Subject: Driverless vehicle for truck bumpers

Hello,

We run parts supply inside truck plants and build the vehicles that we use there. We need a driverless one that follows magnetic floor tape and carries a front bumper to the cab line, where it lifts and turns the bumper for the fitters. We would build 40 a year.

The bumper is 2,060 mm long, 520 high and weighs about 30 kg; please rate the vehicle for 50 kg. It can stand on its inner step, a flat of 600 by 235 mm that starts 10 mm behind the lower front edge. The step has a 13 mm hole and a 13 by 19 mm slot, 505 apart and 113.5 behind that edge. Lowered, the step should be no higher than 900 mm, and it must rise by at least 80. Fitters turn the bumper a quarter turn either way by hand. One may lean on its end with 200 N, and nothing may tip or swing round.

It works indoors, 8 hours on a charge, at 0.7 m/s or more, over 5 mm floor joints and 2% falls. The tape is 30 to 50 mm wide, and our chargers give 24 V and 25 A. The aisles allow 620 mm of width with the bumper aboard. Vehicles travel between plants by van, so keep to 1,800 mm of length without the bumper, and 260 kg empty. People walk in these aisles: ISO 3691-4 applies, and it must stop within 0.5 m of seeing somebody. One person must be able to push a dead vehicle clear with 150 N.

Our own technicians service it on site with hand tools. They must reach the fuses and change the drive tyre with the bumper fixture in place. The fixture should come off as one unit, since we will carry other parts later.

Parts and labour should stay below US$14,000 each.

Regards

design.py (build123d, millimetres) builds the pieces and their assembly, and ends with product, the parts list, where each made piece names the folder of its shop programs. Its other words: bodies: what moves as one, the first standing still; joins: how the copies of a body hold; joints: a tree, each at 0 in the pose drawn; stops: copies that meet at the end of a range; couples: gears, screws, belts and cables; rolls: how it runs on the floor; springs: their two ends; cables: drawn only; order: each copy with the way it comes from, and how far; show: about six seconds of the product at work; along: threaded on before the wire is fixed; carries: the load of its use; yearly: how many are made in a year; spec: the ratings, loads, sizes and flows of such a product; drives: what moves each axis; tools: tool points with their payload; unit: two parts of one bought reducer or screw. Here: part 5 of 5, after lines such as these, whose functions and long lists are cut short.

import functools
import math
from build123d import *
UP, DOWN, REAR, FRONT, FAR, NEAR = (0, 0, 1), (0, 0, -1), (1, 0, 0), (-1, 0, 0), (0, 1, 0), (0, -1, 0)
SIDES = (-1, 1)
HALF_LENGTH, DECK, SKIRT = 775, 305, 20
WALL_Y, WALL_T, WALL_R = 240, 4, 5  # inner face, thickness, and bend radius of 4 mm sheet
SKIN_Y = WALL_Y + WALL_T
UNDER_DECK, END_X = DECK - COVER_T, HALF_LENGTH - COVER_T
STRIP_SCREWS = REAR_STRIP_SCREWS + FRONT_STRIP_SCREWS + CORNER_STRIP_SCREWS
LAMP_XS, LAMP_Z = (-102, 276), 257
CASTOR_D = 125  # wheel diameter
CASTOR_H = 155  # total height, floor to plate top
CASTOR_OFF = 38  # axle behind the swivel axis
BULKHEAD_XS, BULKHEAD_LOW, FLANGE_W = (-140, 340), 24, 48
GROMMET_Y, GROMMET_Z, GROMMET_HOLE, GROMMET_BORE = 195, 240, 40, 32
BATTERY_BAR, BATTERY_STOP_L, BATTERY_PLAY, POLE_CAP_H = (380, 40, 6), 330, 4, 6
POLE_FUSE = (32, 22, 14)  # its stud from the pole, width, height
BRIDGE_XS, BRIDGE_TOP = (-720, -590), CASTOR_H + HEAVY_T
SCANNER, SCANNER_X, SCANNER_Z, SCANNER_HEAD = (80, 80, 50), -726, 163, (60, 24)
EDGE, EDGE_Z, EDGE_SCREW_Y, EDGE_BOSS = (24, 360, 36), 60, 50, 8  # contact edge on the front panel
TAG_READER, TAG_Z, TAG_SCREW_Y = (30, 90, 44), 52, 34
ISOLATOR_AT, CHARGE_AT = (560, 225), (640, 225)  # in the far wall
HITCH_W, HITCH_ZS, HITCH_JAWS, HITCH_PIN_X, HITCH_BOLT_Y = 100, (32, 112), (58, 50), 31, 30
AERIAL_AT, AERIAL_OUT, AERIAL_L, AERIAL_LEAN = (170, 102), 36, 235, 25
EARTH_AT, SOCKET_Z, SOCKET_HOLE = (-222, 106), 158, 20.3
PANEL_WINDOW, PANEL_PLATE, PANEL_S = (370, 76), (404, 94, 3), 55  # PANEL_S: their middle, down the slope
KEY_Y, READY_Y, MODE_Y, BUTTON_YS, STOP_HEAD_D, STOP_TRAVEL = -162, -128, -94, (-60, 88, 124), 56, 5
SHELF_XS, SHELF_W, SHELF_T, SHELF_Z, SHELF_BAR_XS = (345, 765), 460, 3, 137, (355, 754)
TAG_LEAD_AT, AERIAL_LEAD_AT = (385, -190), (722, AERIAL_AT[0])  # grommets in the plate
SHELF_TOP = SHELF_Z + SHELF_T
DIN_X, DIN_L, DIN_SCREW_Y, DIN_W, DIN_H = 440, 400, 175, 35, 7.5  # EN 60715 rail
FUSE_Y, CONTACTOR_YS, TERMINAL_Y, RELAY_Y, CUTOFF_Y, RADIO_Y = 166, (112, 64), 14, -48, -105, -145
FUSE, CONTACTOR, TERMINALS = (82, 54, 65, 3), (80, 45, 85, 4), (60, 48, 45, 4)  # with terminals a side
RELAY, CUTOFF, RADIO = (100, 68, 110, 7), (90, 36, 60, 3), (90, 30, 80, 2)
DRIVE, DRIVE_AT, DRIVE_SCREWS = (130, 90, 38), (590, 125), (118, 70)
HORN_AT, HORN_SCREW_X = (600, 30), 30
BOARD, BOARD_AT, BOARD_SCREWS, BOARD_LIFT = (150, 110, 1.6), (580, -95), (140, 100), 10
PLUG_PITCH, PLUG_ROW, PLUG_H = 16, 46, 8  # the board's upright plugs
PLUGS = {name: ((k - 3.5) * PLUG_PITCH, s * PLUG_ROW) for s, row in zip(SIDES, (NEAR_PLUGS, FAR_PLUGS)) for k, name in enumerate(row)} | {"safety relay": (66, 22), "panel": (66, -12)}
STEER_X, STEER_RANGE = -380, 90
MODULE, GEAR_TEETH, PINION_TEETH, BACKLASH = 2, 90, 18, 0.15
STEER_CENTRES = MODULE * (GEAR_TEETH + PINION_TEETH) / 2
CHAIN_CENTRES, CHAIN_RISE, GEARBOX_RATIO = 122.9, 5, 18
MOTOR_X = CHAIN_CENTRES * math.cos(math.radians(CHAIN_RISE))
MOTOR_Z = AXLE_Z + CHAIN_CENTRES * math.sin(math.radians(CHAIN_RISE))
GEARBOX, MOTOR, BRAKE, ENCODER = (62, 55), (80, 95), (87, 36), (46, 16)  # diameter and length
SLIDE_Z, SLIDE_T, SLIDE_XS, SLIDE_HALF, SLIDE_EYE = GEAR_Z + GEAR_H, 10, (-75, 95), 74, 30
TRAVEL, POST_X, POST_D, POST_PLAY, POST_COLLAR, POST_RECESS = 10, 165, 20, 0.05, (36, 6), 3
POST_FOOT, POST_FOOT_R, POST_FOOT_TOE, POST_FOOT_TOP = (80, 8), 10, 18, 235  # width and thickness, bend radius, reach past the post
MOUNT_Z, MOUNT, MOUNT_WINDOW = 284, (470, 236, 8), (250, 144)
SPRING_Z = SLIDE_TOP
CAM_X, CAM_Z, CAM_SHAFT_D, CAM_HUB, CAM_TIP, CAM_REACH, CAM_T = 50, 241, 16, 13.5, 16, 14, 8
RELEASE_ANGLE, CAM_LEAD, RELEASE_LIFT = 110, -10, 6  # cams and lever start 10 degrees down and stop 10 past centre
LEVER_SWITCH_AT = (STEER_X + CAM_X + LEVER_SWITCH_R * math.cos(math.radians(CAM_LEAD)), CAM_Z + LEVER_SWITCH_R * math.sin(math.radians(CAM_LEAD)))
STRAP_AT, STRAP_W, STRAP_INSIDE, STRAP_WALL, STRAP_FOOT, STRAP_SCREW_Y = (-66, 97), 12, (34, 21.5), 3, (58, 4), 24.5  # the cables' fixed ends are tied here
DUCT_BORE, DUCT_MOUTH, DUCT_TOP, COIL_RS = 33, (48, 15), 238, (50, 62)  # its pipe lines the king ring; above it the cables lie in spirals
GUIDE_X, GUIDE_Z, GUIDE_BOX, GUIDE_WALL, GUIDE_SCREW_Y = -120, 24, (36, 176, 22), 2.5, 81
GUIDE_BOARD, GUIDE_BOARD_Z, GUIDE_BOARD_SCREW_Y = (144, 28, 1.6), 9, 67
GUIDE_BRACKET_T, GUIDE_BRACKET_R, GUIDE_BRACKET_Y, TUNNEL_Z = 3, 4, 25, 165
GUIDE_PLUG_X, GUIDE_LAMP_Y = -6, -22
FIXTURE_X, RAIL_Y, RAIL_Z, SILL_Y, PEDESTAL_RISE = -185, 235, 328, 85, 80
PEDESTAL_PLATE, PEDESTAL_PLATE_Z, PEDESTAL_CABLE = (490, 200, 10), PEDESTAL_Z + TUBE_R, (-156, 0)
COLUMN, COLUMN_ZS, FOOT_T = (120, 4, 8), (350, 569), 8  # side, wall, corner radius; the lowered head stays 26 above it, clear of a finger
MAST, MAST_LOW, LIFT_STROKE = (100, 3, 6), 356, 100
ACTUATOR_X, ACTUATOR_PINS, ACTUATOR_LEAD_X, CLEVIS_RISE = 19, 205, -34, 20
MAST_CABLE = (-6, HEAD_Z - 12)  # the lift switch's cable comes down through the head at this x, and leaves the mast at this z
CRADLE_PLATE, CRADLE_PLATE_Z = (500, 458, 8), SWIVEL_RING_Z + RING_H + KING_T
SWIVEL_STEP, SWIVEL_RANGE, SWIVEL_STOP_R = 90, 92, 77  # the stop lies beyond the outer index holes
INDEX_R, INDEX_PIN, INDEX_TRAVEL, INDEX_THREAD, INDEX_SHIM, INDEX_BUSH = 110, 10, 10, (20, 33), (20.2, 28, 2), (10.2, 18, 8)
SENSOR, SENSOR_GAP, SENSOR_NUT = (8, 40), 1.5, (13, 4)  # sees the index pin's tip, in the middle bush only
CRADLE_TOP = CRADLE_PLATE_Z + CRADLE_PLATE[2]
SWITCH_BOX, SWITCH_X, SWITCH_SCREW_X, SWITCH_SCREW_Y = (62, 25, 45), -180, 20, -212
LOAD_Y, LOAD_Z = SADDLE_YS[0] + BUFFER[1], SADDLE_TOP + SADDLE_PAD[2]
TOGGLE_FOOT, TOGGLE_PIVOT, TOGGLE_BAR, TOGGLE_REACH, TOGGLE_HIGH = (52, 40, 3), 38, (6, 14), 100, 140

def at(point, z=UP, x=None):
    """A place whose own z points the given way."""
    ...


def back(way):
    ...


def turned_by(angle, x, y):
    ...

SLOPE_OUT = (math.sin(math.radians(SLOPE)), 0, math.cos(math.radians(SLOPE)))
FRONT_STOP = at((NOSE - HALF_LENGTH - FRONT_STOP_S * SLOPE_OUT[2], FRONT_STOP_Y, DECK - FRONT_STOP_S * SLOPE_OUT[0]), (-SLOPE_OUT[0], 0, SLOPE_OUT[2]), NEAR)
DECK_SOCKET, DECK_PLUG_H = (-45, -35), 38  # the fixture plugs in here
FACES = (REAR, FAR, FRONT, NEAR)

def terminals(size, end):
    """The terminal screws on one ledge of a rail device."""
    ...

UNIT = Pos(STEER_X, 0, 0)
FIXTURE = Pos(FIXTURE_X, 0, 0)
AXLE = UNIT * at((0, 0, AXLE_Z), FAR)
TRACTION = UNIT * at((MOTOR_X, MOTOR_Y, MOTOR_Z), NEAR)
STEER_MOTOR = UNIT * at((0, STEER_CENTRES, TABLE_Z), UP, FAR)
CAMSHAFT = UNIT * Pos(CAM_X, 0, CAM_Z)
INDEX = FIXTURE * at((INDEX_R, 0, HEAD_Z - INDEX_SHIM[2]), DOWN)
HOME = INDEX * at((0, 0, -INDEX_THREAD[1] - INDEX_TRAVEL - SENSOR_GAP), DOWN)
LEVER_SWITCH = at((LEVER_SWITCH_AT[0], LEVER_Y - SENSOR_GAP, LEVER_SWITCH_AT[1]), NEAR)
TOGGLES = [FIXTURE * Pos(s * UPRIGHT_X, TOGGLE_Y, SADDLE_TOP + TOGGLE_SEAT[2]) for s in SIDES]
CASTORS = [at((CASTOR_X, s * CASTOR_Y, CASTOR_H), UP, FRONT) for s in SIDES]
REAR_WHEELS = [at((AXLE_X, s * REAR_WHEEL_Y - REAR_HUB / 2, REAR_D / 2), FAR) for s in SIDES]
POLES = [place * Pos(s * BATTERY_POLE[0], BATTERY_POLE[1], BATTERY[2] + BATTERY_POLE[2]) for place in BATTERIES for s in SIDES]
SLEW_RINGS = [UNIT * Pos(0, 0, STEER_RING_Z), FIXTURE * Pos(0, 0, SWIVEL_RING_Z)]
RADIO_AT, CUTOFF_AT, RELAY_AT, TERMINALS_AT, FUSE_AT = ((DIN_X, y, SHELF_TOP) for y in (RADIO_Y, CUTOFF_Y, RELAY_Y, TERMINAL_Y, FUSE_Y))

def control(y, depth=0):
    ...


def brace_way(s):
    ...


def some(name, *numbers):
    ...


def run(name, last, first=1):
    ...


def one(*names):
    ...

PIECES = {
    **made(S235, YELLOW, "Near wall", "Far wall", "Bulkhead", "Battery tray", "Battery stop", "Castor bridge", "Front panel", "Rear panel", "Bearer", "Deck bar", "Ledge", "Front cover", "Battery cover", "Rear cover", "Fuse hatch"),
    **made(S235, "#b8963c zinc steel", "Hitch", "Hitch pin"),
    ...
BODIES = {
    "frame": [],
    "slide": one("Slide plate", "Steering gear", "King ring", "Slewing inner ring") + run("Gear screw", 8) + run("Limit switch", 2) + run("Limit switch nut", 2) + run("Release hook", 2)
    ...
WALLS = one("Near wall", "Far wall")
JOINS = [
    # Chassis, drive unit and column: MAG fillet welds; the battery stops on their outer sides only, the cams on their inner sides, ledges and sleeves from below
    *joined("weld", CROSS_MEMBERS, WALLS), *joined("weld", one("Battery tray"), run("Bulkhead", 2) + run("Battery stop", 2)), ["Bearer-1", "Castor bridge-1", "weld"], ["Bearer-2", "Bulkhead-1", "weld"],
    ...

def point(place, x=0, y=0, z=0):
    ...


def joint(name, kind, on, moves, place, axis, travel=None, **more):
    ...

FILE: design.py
JOINTS = [
    joint("suspension", "slide", "frame", "slide", UNIT * Pos(0, 0, SLIDE_Z), UP, (-TRAVEL, TRAVEL)),
    joint("steering", "hinge", "slide", "carrier", SLEW_RINGS[0], UP, (-STEER_RANGE, STEER_RANGE)),  # a switch sees the pinion from 82 degrees and zeroes the count; the pin meets the groove's end at 93
    joint("steering pinion", "hinge", "carrier", "pinion", STEER_MOTOR, UP),
    joint("drive wheel", "hinge", "carrier", "drive wheel", AXLE, NEAR),
    joint("traction output", "hinge", "carrier", "traction output", TRACTION, NEAR),
    joint("traction rotor", "hinge", "carrier", "traction rotor", TRACTION, NEAR),
    joint("wheel release", "hinge", "frame", "release", CAMSHAFT, NEAR, (0, RELEASE_ANGLE), after={"suspension": RELEASE_LIFT},
          holds_by=one("Friction washer", "Release cam")),
    *[joint(f"{side} castor", "hinge", "frame", f"{side} castor", place, UP) for side, place in zip(("near", "far"), CASTORS)],
    *[joint(f"{side} castor wheel", "hinge", f"{side} castor", f"{side} castor wheel", place * Pos(-CASTOR_OFF, 0, CASTOR_D / 2 - CASTOR_H), NEAR) for side, place in zip(("near", "far"), CASTORS)],
    *[joint(f"{side} rear wheel", "hinge", "frame", f"{side} rear wheel", place, NEAR) for side, place in zip(("near", "far"), REAR_WHEELS)],
    joint("lift", "slide", "frame", "mast", FIXTURE * Pos(0, 0, COLUMN_ZS[1]), UP, (0, LIFT_STROKE)),
    joint("index pin", "slide", "mast", "index pin", INDEX, DOWN, (0, INDEX_TRAVEL), holds_by=one("Index body", "Index pin")),
    joint("swivel", "hinge", "mast", "cradle", SLEW_RINGS[1], UP, (-SWIVEL_RANGE, SWIVEL_RANGE), after={"index pin": INDEX_TRAVEL}, holds_by=["Index pin-1", "Index bush-2"]),
    *[joint(f"{end} toggle", "hinge", "cradle", f"{end} toggle", place * Pos(0, 0, TOGGLE_PIVOT), FRONT, (0, 90), holds_by=some("Toggle base", n) + some("Toggle arm", n))
      for n, (end, place) in enumerate(zip(("front", "rear"), TOGGLES), 1)],
    joint("emergency stop", "slide", "frame", "stop head", control(0), back(SLOPE_OUT), (0, STOP_TRAVEL), holds_by=one("Stop body", "Stop head")),
    joint("front emergency stop", "slide", "frame", "front stop head", FRONT_STOP, (SLOPE_OUT[0], 0, -SLOPE_OUT[2]), (0, STOP_TRAVEL), holds_by=["Stop body-2", "Stop head-2"]),
    joint("hitch pin", "slide", "frame", "hitch pin", Pos(END_X + HITCH_PIN_X, 0, HITCH_ZS[1]), UP, (0, 100), loose=True),
]


def put(names, way=None, travel=60, **more):
    return {"put": names, **({"from": list(way), "travel": travel} if way else {}), **more}


def aside(name, steps, way=None, travel=60, **more):
    """A group that is built on the bench and then put in."""
    return [{"group": name, "steps": steps}, put(["@" + name], way, travel, **more)]


def each_side(name, count=1, travel=60, inward=False):
    """Copies that come from the near side, and as many again from the far side."""
    return [put(run(name, (k + 1) * count, k * count + 1), back(way) if inward else way, travel) for k, way in enumerate((NEAR, FAR))]


def slewing_ring(n):
    return [put(some("Slewing outer ring", n) + some("Slewing inner ring", n), UP), put(run("Outer ring screw", 8 * n, 8 * n - 7), UP), put(some("King ring", n), UP)]


def plugs(*numbers):
    """Tube plugs: the odd ones close front ends, the even ones rear ends."""
    return [put(some("Tube plug", *(n for n in numbers if n % 2 == odd)), way, 30) for odd, way in ((1, FRONT), (0, REAR))]


CHASSIS = [
    put(WALLS[:1]), put(run("Weld nut", 4), FAR), put(run("Bulkhead", 2) + one("Castor bridge", "Front panel", "Rear panel"), FAR, 500), put(run("Deck bar", 3), FAR, 500),
    put(one("Battery tray") + run("Bearer", 2) + run("Ledge", 2), FAR, 500), put(run("Battery stop", 2), UP, 280), *aside("far wall", [put(WALLS[1:]), put(run("Weld nut", 8, 5), NEAR)], FAR),
]
RUNNING_GEAR = [
    *[put([f"Castor {part}-{n}" for part in ("plate", "fork", "wheel")], DOWN, 160) for n in (1, 2)], put(run("Castor washer", 8), UP), put(run("Castor bolt", 8), UP),
    *[put(some("Castor nut", *range(first, 9, 2)), path=[[0, 0, -9.6], [0, 20 * s, 0]]) for first, s in enumerate(SIDES, 1)],
    *aside("rear wheels", [put(one("Axle tube")), *[put([f"Rear {part}-{n}" for part in ("wheel centre", "tyre", "wheel bearings")], way) for n, way in ((1, NEAR), (2, FAR))], *each_side("Axle ring")], DOWN, 140),
    put(one("Rear axle"), NEAR, 500), *each_side("Axle cap"), *each_side("Axle screw"),
]
SUSPENSION = [
    put(one("Slide plate")), *each_side("Release hook"), put(one("Long sleeve", "Guide sleeve"), UP, 140), put(run("Guide bush", 2), DOWN), put(["Guide bush-3"], UP),
    *aside("camshaft", [put(one("Camshaft")), *each_side("Release cam", travel=220), put(one("Friction washer"), NEAR), *each_side("Cam block", travel=220),
                        *[put(one(name), NEAR) for name in ("Disc spring", "Stop arm", "Lever washer", "Lever screw")]], path=[[42, 0, 0], [0, 0, 90]]),
    put(run("Limit switch", 2), UP), put(run("Limit switch nut", 2), UP), put(run("Drive spring", 2), UP, 80), put(one("Long post", "Guide post"), UP, 210), put(one("Droop washer"), DOWN), put(one("Post screw"), DOWN),
    *aside("mounting plate", [put(one("Mounting plate")), put(run("Cable strap", 2), DOWN), put(run("Strap screw", 4), DOWN)], UP), put(["Post screw-2", "Collar screw-1"] + run("Cam block screw", 4), UP),
]
# Wheel, cheeks and traction motor come out downward as one, after four screws; the far cheek then slides off its bearing.
WHEEL_MODULE = [
    put(one("Wheel shaft")), put(one("Wheel key"), REAR), put(one("Drive wheel hub", "Drive tyre"), FAR, 90), put(one("Wheel spacer"), FAR),
    *[put(some("Wheel bearing outer", n) + some("Wheel bearing inner", n), way, 90) for n, way in ((1, NEAR), (2, FAR))], put(one("Shaft washer"), FAR), put(one("Shaft screw"), FAR), *each_side("Cheek", travel=90),
    *aside("traction motor", [put(one("Motor plate")), put([f"Traction {part}-1" for part in ("gearbox", "output", "motor", "rotor", "brake", "encoder")], FAR), put(run("Gearbox screw", 4), NEAR)], NEAR, 280),
    put(run("Motor plate screw", 4), NEAR), put(one("Sprocket key"), REAR, 20), put(one("Wheel sprocket"), NEAR), put(["Sprocket screw-1"], REAR, 20),
    put(one("Motor sprocket"), NEAR), put(["Sprocket screw-2"], REAR), put(one("Chain"), in_place="opened"), put(one("Chain guard"), NEAR), put(run("Guard screw", 2), NEAR),
]
DRIVE_UNIT = [
    put(one("Turntable")), put(one("Steering stop"), UP), put(run("Cheek dowel", 4) + one("Cable duct"), DOWN, 90), put(run("Duct screw", 4), DOWN),
    put(one("Steering gearbox", "Steering motor", "Steering output"), DOWN), put(run("Steering motor screw", 4), UP), put(one("Steering pinion"), UP), put(one("Pinion screw"), FRONT, 120),
    *aside("guide sensor", [put(one("Guide housing")), put(one("Guide board"), UP), put(run("Guide board screw", 2), UP), put(one("Guide bracket"), UP), put(run("Guide housing screw", 2), UP),
                            put(["Lead grommet-1"], UP, 20), put(["Lead grommet-2"], FRONT, 20)], FRONT),
    put(run("Guide bracket screw", 2), FRONT), *slewing_ring(1), put(one("Steering gear"), UP), *aside("suspension", SUSPENSION, UP, 170), put(run("Gear screw", 8), UP, 120),
]
ELECTRICS = [
    put(one("Electrics plate")), put(one("Mounting rail", "Traction drive", "Horn") + run("Board standoff", 4) + run("Lead grommet", 5, 4), UP), put(run("Rail screw", 2) + run("Device screw", 6) + one("Controller board"), UP),
    put(run("Board screw", 4), UP), put(one("Radio", "Battery guard", "Safety relay", "Terminal block", "Fuse holder") + run("Contactor", 2), UP),
]
FRONT_COVER = [put(one("Front cover")), put(["Stop body-2", "Stop head-2"], (-SLOPE_OUT[0], 0, SLOPE_OUT[2])), put(["Contact block-8"], (SLOPE_OUT[0], 0, -SLOPE_OUT[2]))]
# The rear cover slides out from under the fixture, so that fuses and board are reached without lifting it.
REAR_COVER = [
    put(one("Rear cover")), put(one("Control plate"), back(SLOPE_OUT)), put(run("Control plate screw", 4) + one("Key switch", "Ready lamp", "Mode switch") + run("Push button", 3), SLOPE_OUT),
    put(one("Stop body", "Stop head"), SLOPE_OUT), put(run("Control plate nut", 4) + run("Contact block", 7), back(SLOPE_OUT)), put(one("Pendant socket"), REAR), put(one("Socket nut"), FRONT),
]
BASE_FRAME = [
    put(one("Cross tube")), put(run("Sill", 2), FRONT), put(["Rung-2"], FRONT, 220), put(["Rung-1"], FRONT), *each_side("Tie"), put(run("Pedestal post", 9), UP),
    *aside("pedestal top", [put(one("Frame tube")), put(some("Rung", 3, 4), FAR), put(["Frame tube-2"], FAR), put(run("Bolt sleeve", 4), UP)], UP),
    put(run("Brace", 2), back(brace_way(-1))), put(run("Brace", 4, 3), back(brace_way(1))), put(["Rail-1"], NEAR), put(["Cross tube-2"], FAR), put(["Rail-2"], FAR),
]
COLUMN_STEPS = [
    put(one("Column")), put(one("Column foot"), DOWN), put(one("Column flange"), UP, 160), put(run("Gusset", 2), FRONT), put(run("Gusset", 4, 3), REAR), put(one("Plate grommet"), DOWN),
    *[step for k, way in enumerate(FACES) for step in (put(some("Gib", k + 1), UP, 130), put(run("Gib screw", 4 * k + 4, 4 * k + 1), way, 30), put(some("Liner", k + 1), path=[[-4 * v for v in way], [0, 0, 130]]),
                                                       put(run("Gib nut", 4 * k + 4, 4 * k + 1), way, 30))],
    *aside("actuator", [put(one("Actuator housing", "Actuator rod")), *[step for n, way in ((1, DOWN), (2, UP)) for step in aside(f"clevis {n}", [put(some("Clevis", n)), put(some("Pilot pin", n), way)], way)],
                        put(run("Clevis pin", 2), NEAR)], UP, 260), put(run("Foot screw", 2), DOWN),
]
UPPER_TIER = [
    put(one("Top tube")), put(some("Tier tube", 3, 4), FAR), put(["Top tube-2"], FAR), put(run("Tier lug", 4), DOWN), put(["End plate-1"], FRONT), put(["End plate-2"], REAR),
    put(one("Fascia") + run("Upright", 2), UP, 100), put(one("Tie bar"), UP, 230), put(run("Saddle", 2), UP, 280), put(run("End plate screw", 2), FRONT), put(run("End plate screw", 4, 3), REAR),
    put(run("Load pin", 2) + run("Toggle seat", 2), UP), *plugs(9, 10, 11, 12), put(run("Tube clip", 2), DOWN),
    put(run("Upright plug", 2) + run("Saddle pad", 4), UP), put(run("Saddle plug", 2) + run("Buffer", 2), FAR), put(one("Front pad") + run("Buffer screw", 2), NEAR),
]
CRADLE = [
    put(["Frame tube-3"]), put(run("Tier tube", 2), FAR), put(["Frame tube-4"], FAR), put(run("Bolt sleeve", 8, 5), UP), put(one("Apron"), NEAR), *plugs(5, 6, 7, 8),
    *aside("cradle plate", [put(one("Cradle plate")), put(run("Index bush", 3), UP), put(run("Swivel stop", 3, 2), DOWN), put(run("Cradle stop screw", 4), UP)], UP),
    *aside("home sensor", [put(one("Sensor bracket")), put(one("Home sensor"), UP), put(one("Sensor nut"), DOWN, 30), put(["Sensor nut-2"], UP)], UP),
    put(one("Lift switch"), UP), put(run("Switch screw", 2) + run("Sensor screw", 2), UP), *aside("upper tier", UPPER_TIER, UP), put(run("Frame bolt", 8, 5), DOWN),
    *[put(some("Frame nut", n, n + 2), path=[[0, 0, 16], [0, 60 * s, 0]]) for n, s in zip((5, 6), SIDES)],
]
MAST_STEPS = [
    put(one("Mast head")), put(one("Mast"), DOWN), put(["Lead grommet-3"], FRONT, 20), put(["Swivel stop-1", "Plate grommet-2"], UP), put(run("Head stop screw", 2) + one("Index shim"), DOWN),
    *each_side("Stop pad"), put(one("Index body", "Index pin"), DOWN),
]
FIXTURE_STEPS = [
    *BASE_FRAME, put(some("Clamp", 1, 3), FRONT, 130), put(some("Clamp", 2, 4), REAR, 130), put(run("Pinch screw", 8), UP), *plugs(1, 2, 3, 4, 13, 14, 15, 16), put(some("Tube plug", 17, 18), FRONT, 30),
    put(one("Pedestal plate"), UP), put(run("Frame bolt", 4) + one("Cable gland"), UP), put(run("Frame nut", 4), DOWN, 20), *aside("column", COLUMN_STEPS, UP, 120), put(run("Flange bolt", 4), UP),
    *aside("mast", MAST_STEPS, UP, 270), put(run("Head screw", 2), UP), *slewing_ring(2), *aside("cradle", CRADLE, UP), put(run("Cradle screw", 8), UP),
]
ORDER = [
    *CHASSIS, put(one("Contact edge"), FRONT), put(run("Edge screw", 2), REAR), put(one("Tag reader"), REAR), put(run("Tag reader screw", 2), REAR),
    put(run("Grommet", 2) + run("Bridge grommet", 2), REAR, 20), put(run("Grommet", 4, 3), REAR, 20), *each_side("Marker lamp", 2), *each_side("Lamp nut", 2, 30, inward=True),
    put(one("Hitch", "Earth bolt", "Aerial socket"), REAR), put(run("Hitch bolt", 2), REAR), put(run("Panel lock nut", 3) + one("Aerial nut"), FRONT), *RUNNING_GEAR,
    put(one("Post foot"), REAR), put(run("Post washer", 4), FRONT), put(run("Post foot bolt", 4), FRONT),
    *aside("drive unit", DRIVE_UNIT, path=[[0, -44, 0], [0, 0, 320]]), put(run("Mounting bolt", 6), UP), put(["Post washer-5"], DOWN), put(one("Post foot screw"), DOWN),
    *aside("wheel module", WHEEL_MODULE, DOWN, 180), put(run("Cheek screw", 4), DOWN, 160),
    *aside("scanner", [put(one("Scanner bracket")), put(one("Scanner", "Scanner head"), FRONT), put(run("Scanner screw", 2), REAR)], path=[[0, 0, 30], [-70, 0, 0], [0, 0, 140]]), put(run("Scanner screw", 4, 3), UP),
    put(one("Lever switch"), FAR), put(one("Lever switch nut"), FAR),
    *aside("lever", [put(one("Release lever")), put(one("Lever grip"), (math.cos(math.radians(CAM_LEAD)), 0, math.sin(math.radians(CAM_LEAD))), 80)], FAR), put(["Lever washer-2"], FAR), put(["Lever screw-2"], FAR),
    *aside("electrics", ELECTRICS, UP, 200), put(run("Electrics plate screw", 6), UP), put(one("Isolator knob", "Charging socket"), FAR), put(one("Isolator") + ["Socket nut-2"], NEAR), put(one("Socket cap"), FAR),
    put(run("Tie rod", 2), UP, 280), put(run("Tie rod nut", 2), UP, 280), put(run("Tie rod nut", 4, 3), DOWN, 15), *[put(some("Battery", n) + some("Battery poles", n), UP, 280) for n in (1, 2)],
    put(one("Battery bar"), UP), put(run("Battery nut", 2) + run("Pole cap", 2) + run("Pole fuse", 2), UP),
    *aside("front cover", FRONT_COVER, path=[[-20, 0, 0], [0, 0, 140]]), *aside("battery cover", [put(one("Battery cover")), put(run("Hatch nut", 4), DOWN), put(one("Deck socket"), UP), put(["Socket nut-3"], DOWN),
                             put(run("Fuse hatch", 2), UP), put(run("Cover screw", 21, 18), UP)], UP), put(run("Cover screw", 12), UP),
    *[put(some("Rear strip", n) + some("Front strip", n) + some("Corner strip", n), way, 15) for n, way in ((1, NEAR), (2, FAR))], *each_side("Strip screw", len(STRIP_SCREWS)), *each_side("Strip sleeve", 4),
    put(one("Type plate"), NEAR), put(one("Release plate"), FAR), *aside("fixture", FIXTURE_STEPS, UP, 100), *each_side("Clamp bolt", 4), put(one("Deck plug"), path=[[0, 0, 45], [180, 0, 0]]),
    *aside("rear cover", REAR_COVER, REAR, 480), put(run("Cover screw", 15, 13), UP), put(run("Cover screw", 17, 16) + one("Aerial"), REAR), put(one("Hitch pin"), UP, 110),
    put(one("Bumper shell", "Bumper trim", "Bumper lenses"), UP, 240), *[put(some("Toggle base", n) + some("Toggle arm", n), UP) for n in (1, 2)], put(run("Toggle screw", 8), UP),
]


def cable(d, *route, finish="black rubber"):
    """Straight runs joined by bends of 3.2 diameters' radius. A name in the route is the body that carries the corners after it."""
    body, way = "frame", []
    for item in route:
        if isinstance(item, str):
            body = item
        else:
            way.append((body, Vector(*item)))
    runs = [(b - a).normalized() for (_, a), (_, b) in zip(way, way[1:])]
    through = [(*way[0], runs[0])]
    for (body, corner), before, after in zip(way[1:], runs, runs[1:]):
        reach = 3.2 * d * math.tan(math.radians(before.get_angle(after)) / 2)
        through += [(body, corner - before * reach, before), (body, corner + after * reach, after)] if reach > 0.2 else [(body, corner, after)]
    through.append((*way[-1], runs[-1]))
    return {"d": d, "finish": finish, "through": [[body, [round(v, 1) for v in p], [round(v, 3) for v in heading]] for body, p, heading in through]}


def on(place, *points):
    return [point(place, *p) for p in points]


def rise(end, z):
    """Straight up from a terminal."""
    return [end, (*end[:2], z)]


def drop(end, z):
    return rise(end, z)[::-1]


def hop(d, start, end, z, finish="grey rubber"):
    return cable(d, *rise(start, z), *drop(end, z), finish=finish)


def lane(side, across_by, up_by, *xs):
    """Nine lanes, 8 apart, run through each row of grommets: power by the far wall, signals by the near one."""
    return [(x, side * GROMMET_Y + 8 * across_by, GROMMET_Z + 8 * up_by) for x in xs]


def plug(name, along=0, beside=0):
    x, y = PLUGS[name]
    return point(Pos(*BOARD_AT, SHELF_TOP + BOARD_LIFT + BOARD[2] + PLUG_H), x + beside, y + along)


def ledges(size, place):
    """A rail device's front and rear terminals, each from near to far. A pole runs straight across, from a front terminal to the rear one behind it."""
    return [on(Pos(*place), *terminals(size, end)) for end in SIDES]


def to_board(side, across_by, up_by, start, name, end=None):
    """Along a lane, then across and down onto a plug."""
    end = end or plug(name)
    run_in, corner = lane(side, across_by, up_by, start, REAR_BAY if side > 0 else end[0])
    return [run_in, corner, *drop(end, corner[2] + (20 if side > 0 else -20))]


def off_carrier(d, lead, riser, z, place, side, *onward, **more):
    """Through the duct and up its pipe, once round in a loose spiral that winds and unwinds with the steering, and out through a strap to a wall."""
    start, sense, bend = math.degrees(math.atan2(riser[1], riser[0])), -side, 3.2 * d
    round_way = lambda angle: (*turned_by(angle, 0, sense), 0)
    out = Vector(*riser, z) + Vector(round_way(start)) * bend
    inner = cable(d, "carrier", *on(UNIT, *lead, (*riser, TUNNEL_Z), (*riser, z), out + Vector(round_way(start))), **more)
    wrap = 360 + sense * (180 - start) % 360
    for k, swept in enumerate((120, *(240 + (wrap - 240) * n / 5 for n in range(5)))):
        angle, r = start + sense * swept, COIL_RS[0] + (COIL_RS[1] - COIL_RS[0]) * (swept - 120) / (wrap - 120)
        inner["through"].append(["frame" if k else "carrier", point(UNIT, *turned_by(angle, r, 0), z), [round(v, 3) for v in round_way(angle)]])
    x, low = STRAP_AT[0] + 9 * place, MOUNT_Z - STRAP_INSIDE[1] + d / 2 + 1
    outer = cable(d, *on(UNIT, (-COIL_RS[1], 0, z), (-COIL_RS[1], side * 15, z), (x, side * 70, low), (x, side * (GROMMET_Y - 10), low), (CAM_X + 40, side * GROMMET_Y, low)), *onward)
    return inner | {"through": inner["through"] + outer["through"]}


def service_loop(x, z, start_y, end_y):
    """A hank on the electrics plate, which pays out as the rear cover is drawn off."""
    turn = -math.copysign(SHELF_W / 2 - 25, start_y + end_y)
    return [(x + 32, start_y, z), (x + 32, turn, z), (x, turn, z), (x, end_y, z)]


def from_panel(y, aside=0):
    return on(control(y, PANEL_PLATE[2]), (aside, 0, -42), (aside, 0, -62))


def lamp_leads(side, name):
    y, (front, rear) = side * (SKIN_Y - 18), LAMP_XS
    return [cable(3, (front, y, LAMP_Z), (front, y - side * 14, LAMP_Z + 8), (rear - 3, y - side * 14, LAMP_Z + 8), (rear - 3, y, LAMP_Z)),
            cable(3, (rear + 3, y, LAMP_Z), *to_board(side, side, 1, rear + 3, name))]


REAR_BAY, FRONT_BAY, ACROSS = BULKHEAD_XS[1] + 35, BULKHEAD_XS[0] - 50, UNDER_DECK - 18  # where the lanes end and begin, and the way over the batteries
FUSE_IN, FUSE_OUT = ledges(FUSE, FUSE_AT)
(FIRST_FRONT, FIRST_REAR), (SECOND_FRONT, SECOND_REAR) = (ledges(CONTACTOR, (DIN_X, y, SHELF_TOP)) for y in CONTACTOR_YS)
BUS_FRONT, BUS_REAR = ledges(TERMINALS, TERMINALS_AT)
RELAY_FRONT, RELAY_REAR = ledges(RELAY, RELAY_AT)
CUTOFF_FRONT, CUTOFF_REAR = ledges(CUTOFF, CUTOFF_AT)
RADIO_REAR = ledges(RADIO, RADIO_AT)[1]
DRIVE_PLUS, DRIVE_MINUS, DRIVE_MOTOR, DRIVE_COMMAND, DRIVE_STOP = on(Pos(*DRIVE_AT, SHELF_TOP), *[(7 - DRIVE[0] / 2, y, 19) for y in (-10, -20, 20, 10, 0)])
MINUS_POLE, NEAR_LINK, FAR_LINK, PLUS_POLE = (point(place, -POLE_FUSE[0] * (k % 2), 0, POLE_CAP_H) for k, place in enumerate(POLES))

RAIL_BACK, RAIL_OUT, BOARD_PLUS, BOARD_MINUS = (plug("supply", beside=3.96 * (k - 1.5)) for k in range(4))
LIFT_PLUG, LIFT_SOCKET = (on(Pos(*DECK_SOCKET, DECK), (0, 3, z), (0, -3, z), (5, 0, z)) for z in (DECK_PLUG_H, -16))
ISOLATOR, CHARGER = at((ISOLATOR_AT[0], WALL_Y - 42, ISOLATOR_AT[1]), NEAR), at((CHARGE_AT[0], SKIN_Y - 16, CHARGE_AT[1]), NEAR)
PLUS, MINUS = "red rubber", "blue rubber"

# Rails
#   Battery, 24 V 105 Ah: two 12 V blocks in series, each with a 50 A fuse on its plus pole; plus by the 32 A fuse to the isolator, minus to the terminal block; 6 mm2, 41 A.
#     Neither pole touches the frame; the earth bolt is only its bonding point against static, which drains to the floor through the drive wheel's antistatic tread.
#   Fuse holder, from near to far: 10 A, 30 A, 32 A. Terminal block: its near terminal is the board rail; the other three are bridged, and are minus.
#   Traction rail, 24 V, 25 A at peak: from the isolator through the far poles of both contactors, in series, to the traction drive, which precharges itself; 6 mm2.
#   Board rail, 24 V, 9 A at peak: from the isolator by the 10 A fuse, the battery guard and the terminal block to the board, 1.5 mm2. The key switches the guard, which also cuts off below 22 V.
#     Behind the board's 2 A fuse, 1.2 A feed relay, coils, scanner, home sensor, lever switch, radio, reader, lamps and horn. The board measures the rail, and asks for the charger at 24.2 V.
#   Drive rail, 24 V, 7 A at peak: from the board through the near poles of both contactors and back, by the board's 8 A fuse to its two bridges and the brake; 1.5 mm2.
#   5 V, 0.3 A: the board's converter, for its processor, both encoders and the guide sensor.
#   Charging, 25 A: from the capped socket by the 30 A fuse to the isolator's dead side, and to the terminal block. The charger's plug bridges the two pilot contacts.
# Loads and inputs
#   Traction motor, 8.5 A, 17 A at peak: traction drive (12 A, 25 A at peak), 2 x 2.5 mm2. Its encoder: the board's counter, 4 cores. The carrier's six cables are of drag-chain grade.
#   Traction brake, 0.8 A, on when dead: two transistors in series on the board, the processor's and the safety relay's, fed from the drive rail, 2 x 0.5 mm2.
#   Steering motor, 2.2 A, and lift actuator, 2.5 A: a bridge each, limited to 3.6 A and 2.5 A, which reports current and faults; 2 x 1 mm2.
#   Steering encoder, limit switches and lift switch: inputs of the board. Guide sensor, tag reader, radio and pendant: its serial lines.
#   Mode switch, start and stop buttons: its inputs. Lamps and horn: its transistors. Leads end in keyed plugs or ferrules, which are not drawn
#   Actuator with its down signal, lift switch and home sensor reach the fixture through the deck plug.
# Safety relay
#   Both emergency stops (two channels) and the contact edge: the drive ramps down, then both contactors drop. This latches until the reset button is pressed and both mirror contacts are closed.
#   The lever switch's two outputs run through the front stop's contacts, so that a thrown release lever does the same: neither travel nor lift has power.
#   Scanner: travel alone is withdrawn, and comes back by itself 2 s after the field clears; steering and lift keep their rail.
#     The board chooses the field (straight, left, right, station) by two lines. The pendant's enabling switch overrides the scanner, at creep speed.
#   Travel also needs the home sensor (cradle in line, pin in), the lift's down signal, and open pilot contacts at the charging socket.
#   Every stop is a ramp of 0.6 s and 0.24 m on the motor; torque goes off and the brake closes after 0.7 s, on a standing wheel.
CABLES = [
    cable(6, *rise(NEAR_LINK, ACROSS), *[(NEAR_LINK[0] + 30, s * 85, ACROSS) for s in SIDES], *drop(FAR_LINK, ACROSS), finish=PLUS),
    cable(6, *rise(PLUS_POLE, ACROSS), (PLUS_POLE[0] + 45, GROMMET_Y - 8, ACROSS), *lane(1, -1, 0, PLUS_POLE[0] + 100, REAR_BAY), *drop(FUSE_IN[2], GROMMET_Z), finish=PLUS),
    cable(6, *rise(MINUS_POLE, ACROSS), (MINUS_POLE[0] - 20, GROMMET_Y - 8, ACROSS), *lane(1, -1, -1, MINUS_POLE[0] + 35, REAR_BAY), *drop(BUS_FRONT[3], GROMMET_Z), finish=MINUS),
    cable(6, *rise(FUSE_OUT[2], GROMMET_Z), *on(ISOLATOR, (-5, 14, 33), (-5, 14, 0)), finish=PLUS),
    cable(6, *on(ISOLATOR, (5, -14, 0), (5, -14, 55)), *drop(FIRST_REAR[3], 228), finish=PLUS),
    hop(6, FIRST_FRONT[3], SECOND_FRONT[3], 225, PLUS), hop(6, SECOND_REAR[3], DRIVE_PLUS, 222, PLUS), hop(6, BUS_REAR[3], DRIVE_MINUS, 232, MINUS),
    cable(6, *on(ISOLATOR, (-5, -14, 0), (-5, -14, 32)), *drop(FUSE_OUT[1], 211), finish=PLUS), hop(2.8, FUSE_OUT[1], FUSE_OUT[0], 200, PLUS),
    cable(6, *on(CHARGER, (-3.5, 0, 0), (-3.5, 0, 62)), (520, FUSE_IN[1][1], 262), *drop(FUSE_IN[1], 262), finish=PLUS),
    cable(6, *on(CHARGER, (3.5, 0, 0), (3.5, 0, 150)), *drop(BUS_REAR[2], 242), finish=MINUS),
    cable(3, *on(CHARGER, (0, 5, 0), (0, 5, 200)), *drop(RELAY_REAR[4], 262), finish="yellow rubber"),
    hop(3, FUSE_IN[0], CUTOFF_FRONT[0], 268, PLUS), hop(3, CUTOFF_REAR[0], BUS_FRONT[0], 274, PLUS), hop(3, CUTOFF_FRONT[2], BUS_FRONT[1], 262, MINUS),
    *[cable(3, *rise(start, z), (end[0], start[1], z), *drop(end, z), finish=colour) for start, end, z, colour in ((BUS_REAR[0], BOARD_PLUS, 192, PLUS), (BUS_REAR[1], BOARD_MINUS, 200, MINUS))],
    hop(3, RAIL_OUT, FIRST_REAR[1], 248, PLUS),
    hop(3, FIRST_FRONT[1], SECOND_FRONT[1], 214, PLUS), hop(3, SECOND_REAR[1], RAIL_BACK, 214, PLUS),
    hop(3, RELAY_REAR[6], FIRST_REAR[0], 254), hop(3, FIRST_FRONT[0], BUS_FRONT[2], 208, MINUS), hop(3, RELAY_FRONT[6], SECOND_FRONT[0], 232), hop(3, SECOND_REAR[0], BUS_REAR[1], 212, MINUS),
    hop(3, RELAY_FRONT[4], FIRST_FRONT[2], 250), hop(3, FIRST_REAR[2], SECOND_REAR[2], 216), hop(3, SECOND_FRONT[2], RELAY_FRONT[5], 244),

    off_carrier(7.5, [(MOTOR_X, 58, 132), (MOTOR_X, 3, 132), (MOTOR_X - 26, 3, TUNNEL_Z)], (9.5, 3), 258, 1, 1, *lane(1, 0, 0, FRONT_BAY, DRIVE_MOTOR[0] - 40), *drop(DRIVE_MOTOR, GROMMET_Z - 20), finish="orange rubber"),
    off_carrier(4, [*rise((MOTOR_X, 118, MOTOR_Z + BRAKE[0] / 2), 150), (MOTOR_X, -6, 150), (MOTOR_X - 30, -6, TUNNEL_Z)], (9, -6), 265, 0, 1, *to_board(1, 0, 1, FRONT_BAY, "brake")),
    off_carrier(5, [(-25, STEER_CENTRES, 70), (-50, STEER_CENTRES, 70), (-50, STEER_CENTRES, TUNNEL_Z), (-82, 76, TUNNEL_Z), (-82, 11, TUNNEL_Z)], (-2, 11), 271, -1, 1, *to_board(1, -1, 1, FRONT_BAY, "steering motor")),
    off_carrier(4.5, [*rise((MOTOR_X, 144, MOTOR_Z + ENCODER[0] / 2), 156), (MOTOR_X, -11.5, 156), (MOTOR_X - 30, -11.5, TUNNEL_Z)], (0, -11.5), 277, 1, -1, *to_board(-1, -1, -1, FRONT_BAY, "traction encoder")),
    off_carrier(4.5, [(-21, STEER_CENTRES, 43), (-60, STEER_CENTRES, 43), (-60, STEER_CENTRES, 158), (-82, 76, 158), (-82, 4, TUNNEL_Z)], (-10.5, 4), 282, 0, -1, *to_board(-1, -1, 0, FRONT_BAY, "steering encoder")),
    off_carrier(4.5, [*rise((GUIDE_X + GUIDE_PLUG_X, 0, GUIDE_Z + GUIDE_BOARD_Z + PLUG_H), TUNNEL_Z), (-70, 0, TUNNEL_Z)], (-9, -6), 287, -1, -1, *to_board(-1, 0, -1, FRONT_BAY, "guide sensor")),
    *[cable(3.5, "slide", *on(UNIT, *rise((s * STEER_CENTRES, 0, SLIDE_Z + 36), 265)), "frame", *on(UNIT, (s * (STEER_CENTRES + 5), 20 - GROMMET_Y, 265)), *to_board(-1, 0, k, FRONT_BAY, "limit switches"))
      for k, s in enumerate(SIDES)],

    cable(5, *rise(LIFT_SOCKET[0], 270), (20, GROMMET_Y, 270), *to_board(1, 0, -1, 100, "lift motor")),
    cable(4.5, *rise(LIFT_SOCKET[1], 270), (20, 8 - GROMMET_Y, 270), *to_board(-1, 1, 1, 100, "lift switch")),
    cable(4, *rise(LIFT_SOCKET[2], 274), (60, 70, 274), (120, GROMMET_Y + 8, 274), *lane(1, 1, -1, 180, REAR_BAY + 10), *drop(RELAY_FRONT[3], 256), finish="yellow rubber"),
    cable(5, *on(FIXTURE, *rise((ACTUATOR_X + ACTUATOR_LEAD_X, 0, COLUMN_ZS[0] + CLEVIS_RISE + 3), 320), (75, LIFT_PLUG[0][1], 320), (100, LIFT_PLUG[0][1], 362)), *drop(LIFT_PLUG[0], 362)),
    cable(5, "cradle", *on(FIXTURE, (SWITCH_X, -CRADLE_PLATE[1] / 2, CRADLE_TOP + 16), (SWITCH_X, -170, CRADLE_TOP + 16), (MAST_CABLE[0], 0, CRADLE_TOP + 16)),
          "mast", *on(FIXTURE, (MAST_CABLE[0], 0, MAST_CABLE[1]), (-80, 0, MAST_CABLE[1])),  # the loop from here to the gland is 30 longer than the raised mast needs
          "frame", *on(FIXTURE, (-195, 0, MAST_CABLE[1]), (-212, 0, 535), (-190, 0, 495), (*PEDESTAL_CABLE, 480), (*PEDESTAL_CABLE, 362), (-85, -68, 362), (85, -68, 362)), *drop(LIFT_PLUG[1], 362)),
    cable(3, "cradle", *on(HOME, (0, 0, SENSOR[1]), (0, 0, SENSOR[1] + 12)), *on(FIXTURE, (60, -100, CRADLE_TOP + 16), (SWITCH_X + 10, -170, CRADLE_TOP + 16), (SWITCH_X + 10, -CRADLE_PLATE[1] / 2, CRADLE_TOP + 16))),

    cable(6, *rise((SCANNER_X + 20, -20, SCANNER_Z + SCANNER[2]), GROMMET_Z), *lane(-1, 1, 0, BRIDGE_XS[1] - 60, REAR_BAY), *drop(RELAY_FRONT[0], GROMMET_Z + 8), finish="yellow rubber"),
    cable(4, (EDGE_BOSS - END_X, 0, EDGE_Z), (BRIDGE_XS[1] - 40, 0, EDGE_Z), *rise((BRIDGE_XS[1] + 8, -POST_FOOT[0] / 2 - 10, EDGE_Z), 180), (BRIDGE_XS[1] + 8, 8 - GROMMET_Y, 180),
          *lane(-1, 1, -1, BRIDGE_XS[1] + 60, REAR_BAY - 10), *drop(RELAY_FRONT[1], GROMMET_Z + 18), finish="yellow rubber"),
    cable(4.5, *on(FRONT_STOP, (0, 0, -44), (0, 0, -70)), (-680, 20, GROMMET_Z), (-620, 20, GROMMET_Z), *lane(1, 1, 0, BRIDGE_XS[1] - 30, BRIDGE_XS[1] + 40),
          *lane(1, 1, 2, BRIDGE_XS[1] + 90, FRONT_BAY - 60), *lane(1, 1, 0, FRONT_BAY, REAR_BAY + 18), *drop(RELAY_FRONT[2], 264), finish="yellow rubber"),
    cable(3, *on(FRONT_STOP, (0, -12, -44), (0, -12, -70)), (-680, 20, GROMMET_Z - 8), (-620, 20, GROMMET_Z - 8), *lane(1, 1, -1, BRIDGE_XS[1] - 30, BRIDGE_XS[1] + 40),
          (BRIDGE_XS[1] + 90, GROMMET_Y + 8, LEVER_SWITCH_AT[1]), *on(LEVER_SWITCH, (0, 0, SENSOR[1] + 27.5), (0, 0, SENSOR[1])), finish="yellow rubber"),
    cable(4.5, *from_panel(0), *service_loop(668, 186, 0, 30), *drop(RELAY_REAR[2], 250), finish="yellow rubber"), cable(3, *from_panel(BUTTON_YS[0]), *service_loop(668, 192, BUTTON_YS[0], -30), *drop(RELAY_REAR[1], 244)),
    *[cable(3, *from_panel(KEY_Y, 5 * s), *service_loop(668, z, KEY_Y, CUTOFF_Y), *drop(end, z + 24)) for s, z, end in zip(SIDES, (198, 203), CUTOFF_REAR[1:])],
    cable(4.5, *from_panel(MODE_Y), *service_loop(668, 180, MODE_Y, -60), *drop(plug("panel"), 180)),
    *[cable(3, *from_panel(a, 5), *from_panel(b, -5)[::-1]) for a, b in ((READY_Y, MODE_Y), (MODE_Y, BUTTON_YS[1]), BUTTON_YS[1:])],
    *[cable(4, (HALF_LENGTH - 16, y, SOCKET_Z), (HALF_LENGTH - 45, y, SOCKET_Z), *service_loop(672, z, -20, -60), *drop(end, top)) for y, z, end, top in ((-3, 150, plug("pendant"), 200), (3, 156, RELAY_REAR[3], 256))],
    hop(5.5, RELAY_REAR[0], plug("safety relay"), 238), hop(4, RELAY_REAR[5], DRIVE_STOP, 242, "yellow rubber"), hop(4.5, DRIVE_COMMAND, plug("traction drive"), 204), hop(4.5, RADIO_REAR[0], plug("radio"), 214),
    cable(3, *rise(RADIO_REAR[1], 280), (SHELF_XS[1] - 90, AERIAL_AT[0], 280), (*AERIAL_LEAD_AT, 215), (*AERIAL_LEAD_AT, AERIAL_AT[1]), (END_X - 14, *AERIAL_AT)),
    cable(4.5, *rise((BULKHEAD_XS[1] + 10, 0, TAG_Z + TAG_READER[2] / 2), 105), (*TAG_LEAD_AT, 105), (*TAG_LEAD_AT, 180), (DIN_X + 70, TAG_LEAD_AT[1], 180), *drop(plug("tag reader"), 180)),
    hop(3, (HORN_AT[0], HORN_AT[1] - 17, SHELF_TOP + 30), plug("horn"), 184), *lamp_leads(-1, "near lamps"), *lamp_leads(1, "far lamps"),
]

product = {
    "name": "Tape-guided vehicle with bumper lift fixture",
    "yearly": 40,
    "pieces": PIECES,
    "bodies": BODIES,
    "joins": JOINS,
    "joints": JOINTS,
    "stops": [
        {"joint": "suspension", "at": -TRAVEL, "between": one("Long sleeve", "Post foot")}, {"joint": "suspension", "at": TRAVEL, "between": one("Long sleeve", "Mounting plate")},
        *[{"joint": "wheel release", "at": angle, "between": one("Stop arm", "Mounting plate")} for angle in (0, RELEASE_ANGLE)],
        *[{"joint": "swivel", "at": s * SWIVEL_RANGE, "between": some("Swivel stop", n + 1) + some("Stop pad", n)} for n, s in enumerate(SIDES, 1)],
    ],
    "couples": [
        {"follows": "steering pinion", "drive": "steering", "ratio": GEAR_TEETH / PINION_TEETH, "between": one("Steering pinion", "Steering gear")},
        {"follows": "traction output", "drive": "drive wheel", "between": one("Motor sprocket", "Wheel sprocket"), "belt": "Chain-1"},
        {"follows": "traction rotor", "drive": "traction output", "ratio": GEARBOX_RATIO, "between": one("Traction rotor", "Traction output"), "unit": True},
    ],
    "drives": [
        {"joint": "drive wheel", "by": one("Traction motor", "Traction rotor"), "rated": 13.4, "peak": 27, "speed": 600, "brake": True},  # 0.51 N m x 30 x 0.88; 179 N at 0.79 m/s
        {"joint": "steering", "by": one("Steering gearbox", "Steering output"), "rated": 22, "peak": 36, "speed": 72},  # 5 N m x 5 x 0.9; the bridge limits the peak to 3.6 A
        {"joint": "lift", "by": one("Actuator housing", "Actuator rod"), "rated": 1500, "peak": 1500, "speed": 10, "brake": True},
    ],
    "tools": [{"on": "Saddle pad-1", "at": [FIXTURE_X, 0, LOAD_Z], "payload_kg": 50}],
    "springs": [{"copy": f"Drive spring-{n}", "from": ["slide", point(UNIT, s * POST_X, 0, SPRING_Z)], "to": ["frame", point(UNIT, s * POST_X, 0, MOUNT_Z)]} for n, s in enumerate(SIDES, 1)],
    # The suspension's lower half is droop into hollows; a level floor holds it at 0.
    "rolls": {"along": list(FRONT), "driven_by": "drive wheel", "wheels": [["drive wheel", "Drive tyre-1"], ["near castor wheel", "Castor wheel-1"], ["far castor wheel", "Castor wheel-2"],
                                                                           ["near rear wheel", "Rear tyre-1"], ["far rear wheel", "Rear tyre-2"]]},
    "carries": [{"on": run("Saddle pad", 4), "newtons": 500}],
    "cables": CABLES,
    "order": ORDER,
    "show": [
        {"move": {"drive wheel": 480}, "seconds": 1.4},
        {"move": {"steering": 50}, "seconds": 0.7},
        {"move": {"steering": -40}, "seconds": 1.3},
        {"move": {"steering": 0, "lift": LIFT_STROKE}, "seconds": 1.4},
        {"move": {"index pin": INDEX_TRAVEL}, "seconds": 0.3},
        {"move": {"swivel": SWIVEL_STEP}, "seconds": 2.4},
        {"move": {"index pin": 0}, "seconds": 0.3},
    ],
    "spec": {"grams": 210000, "volts": 24, "watts": 330, "run_hours": 8},
}
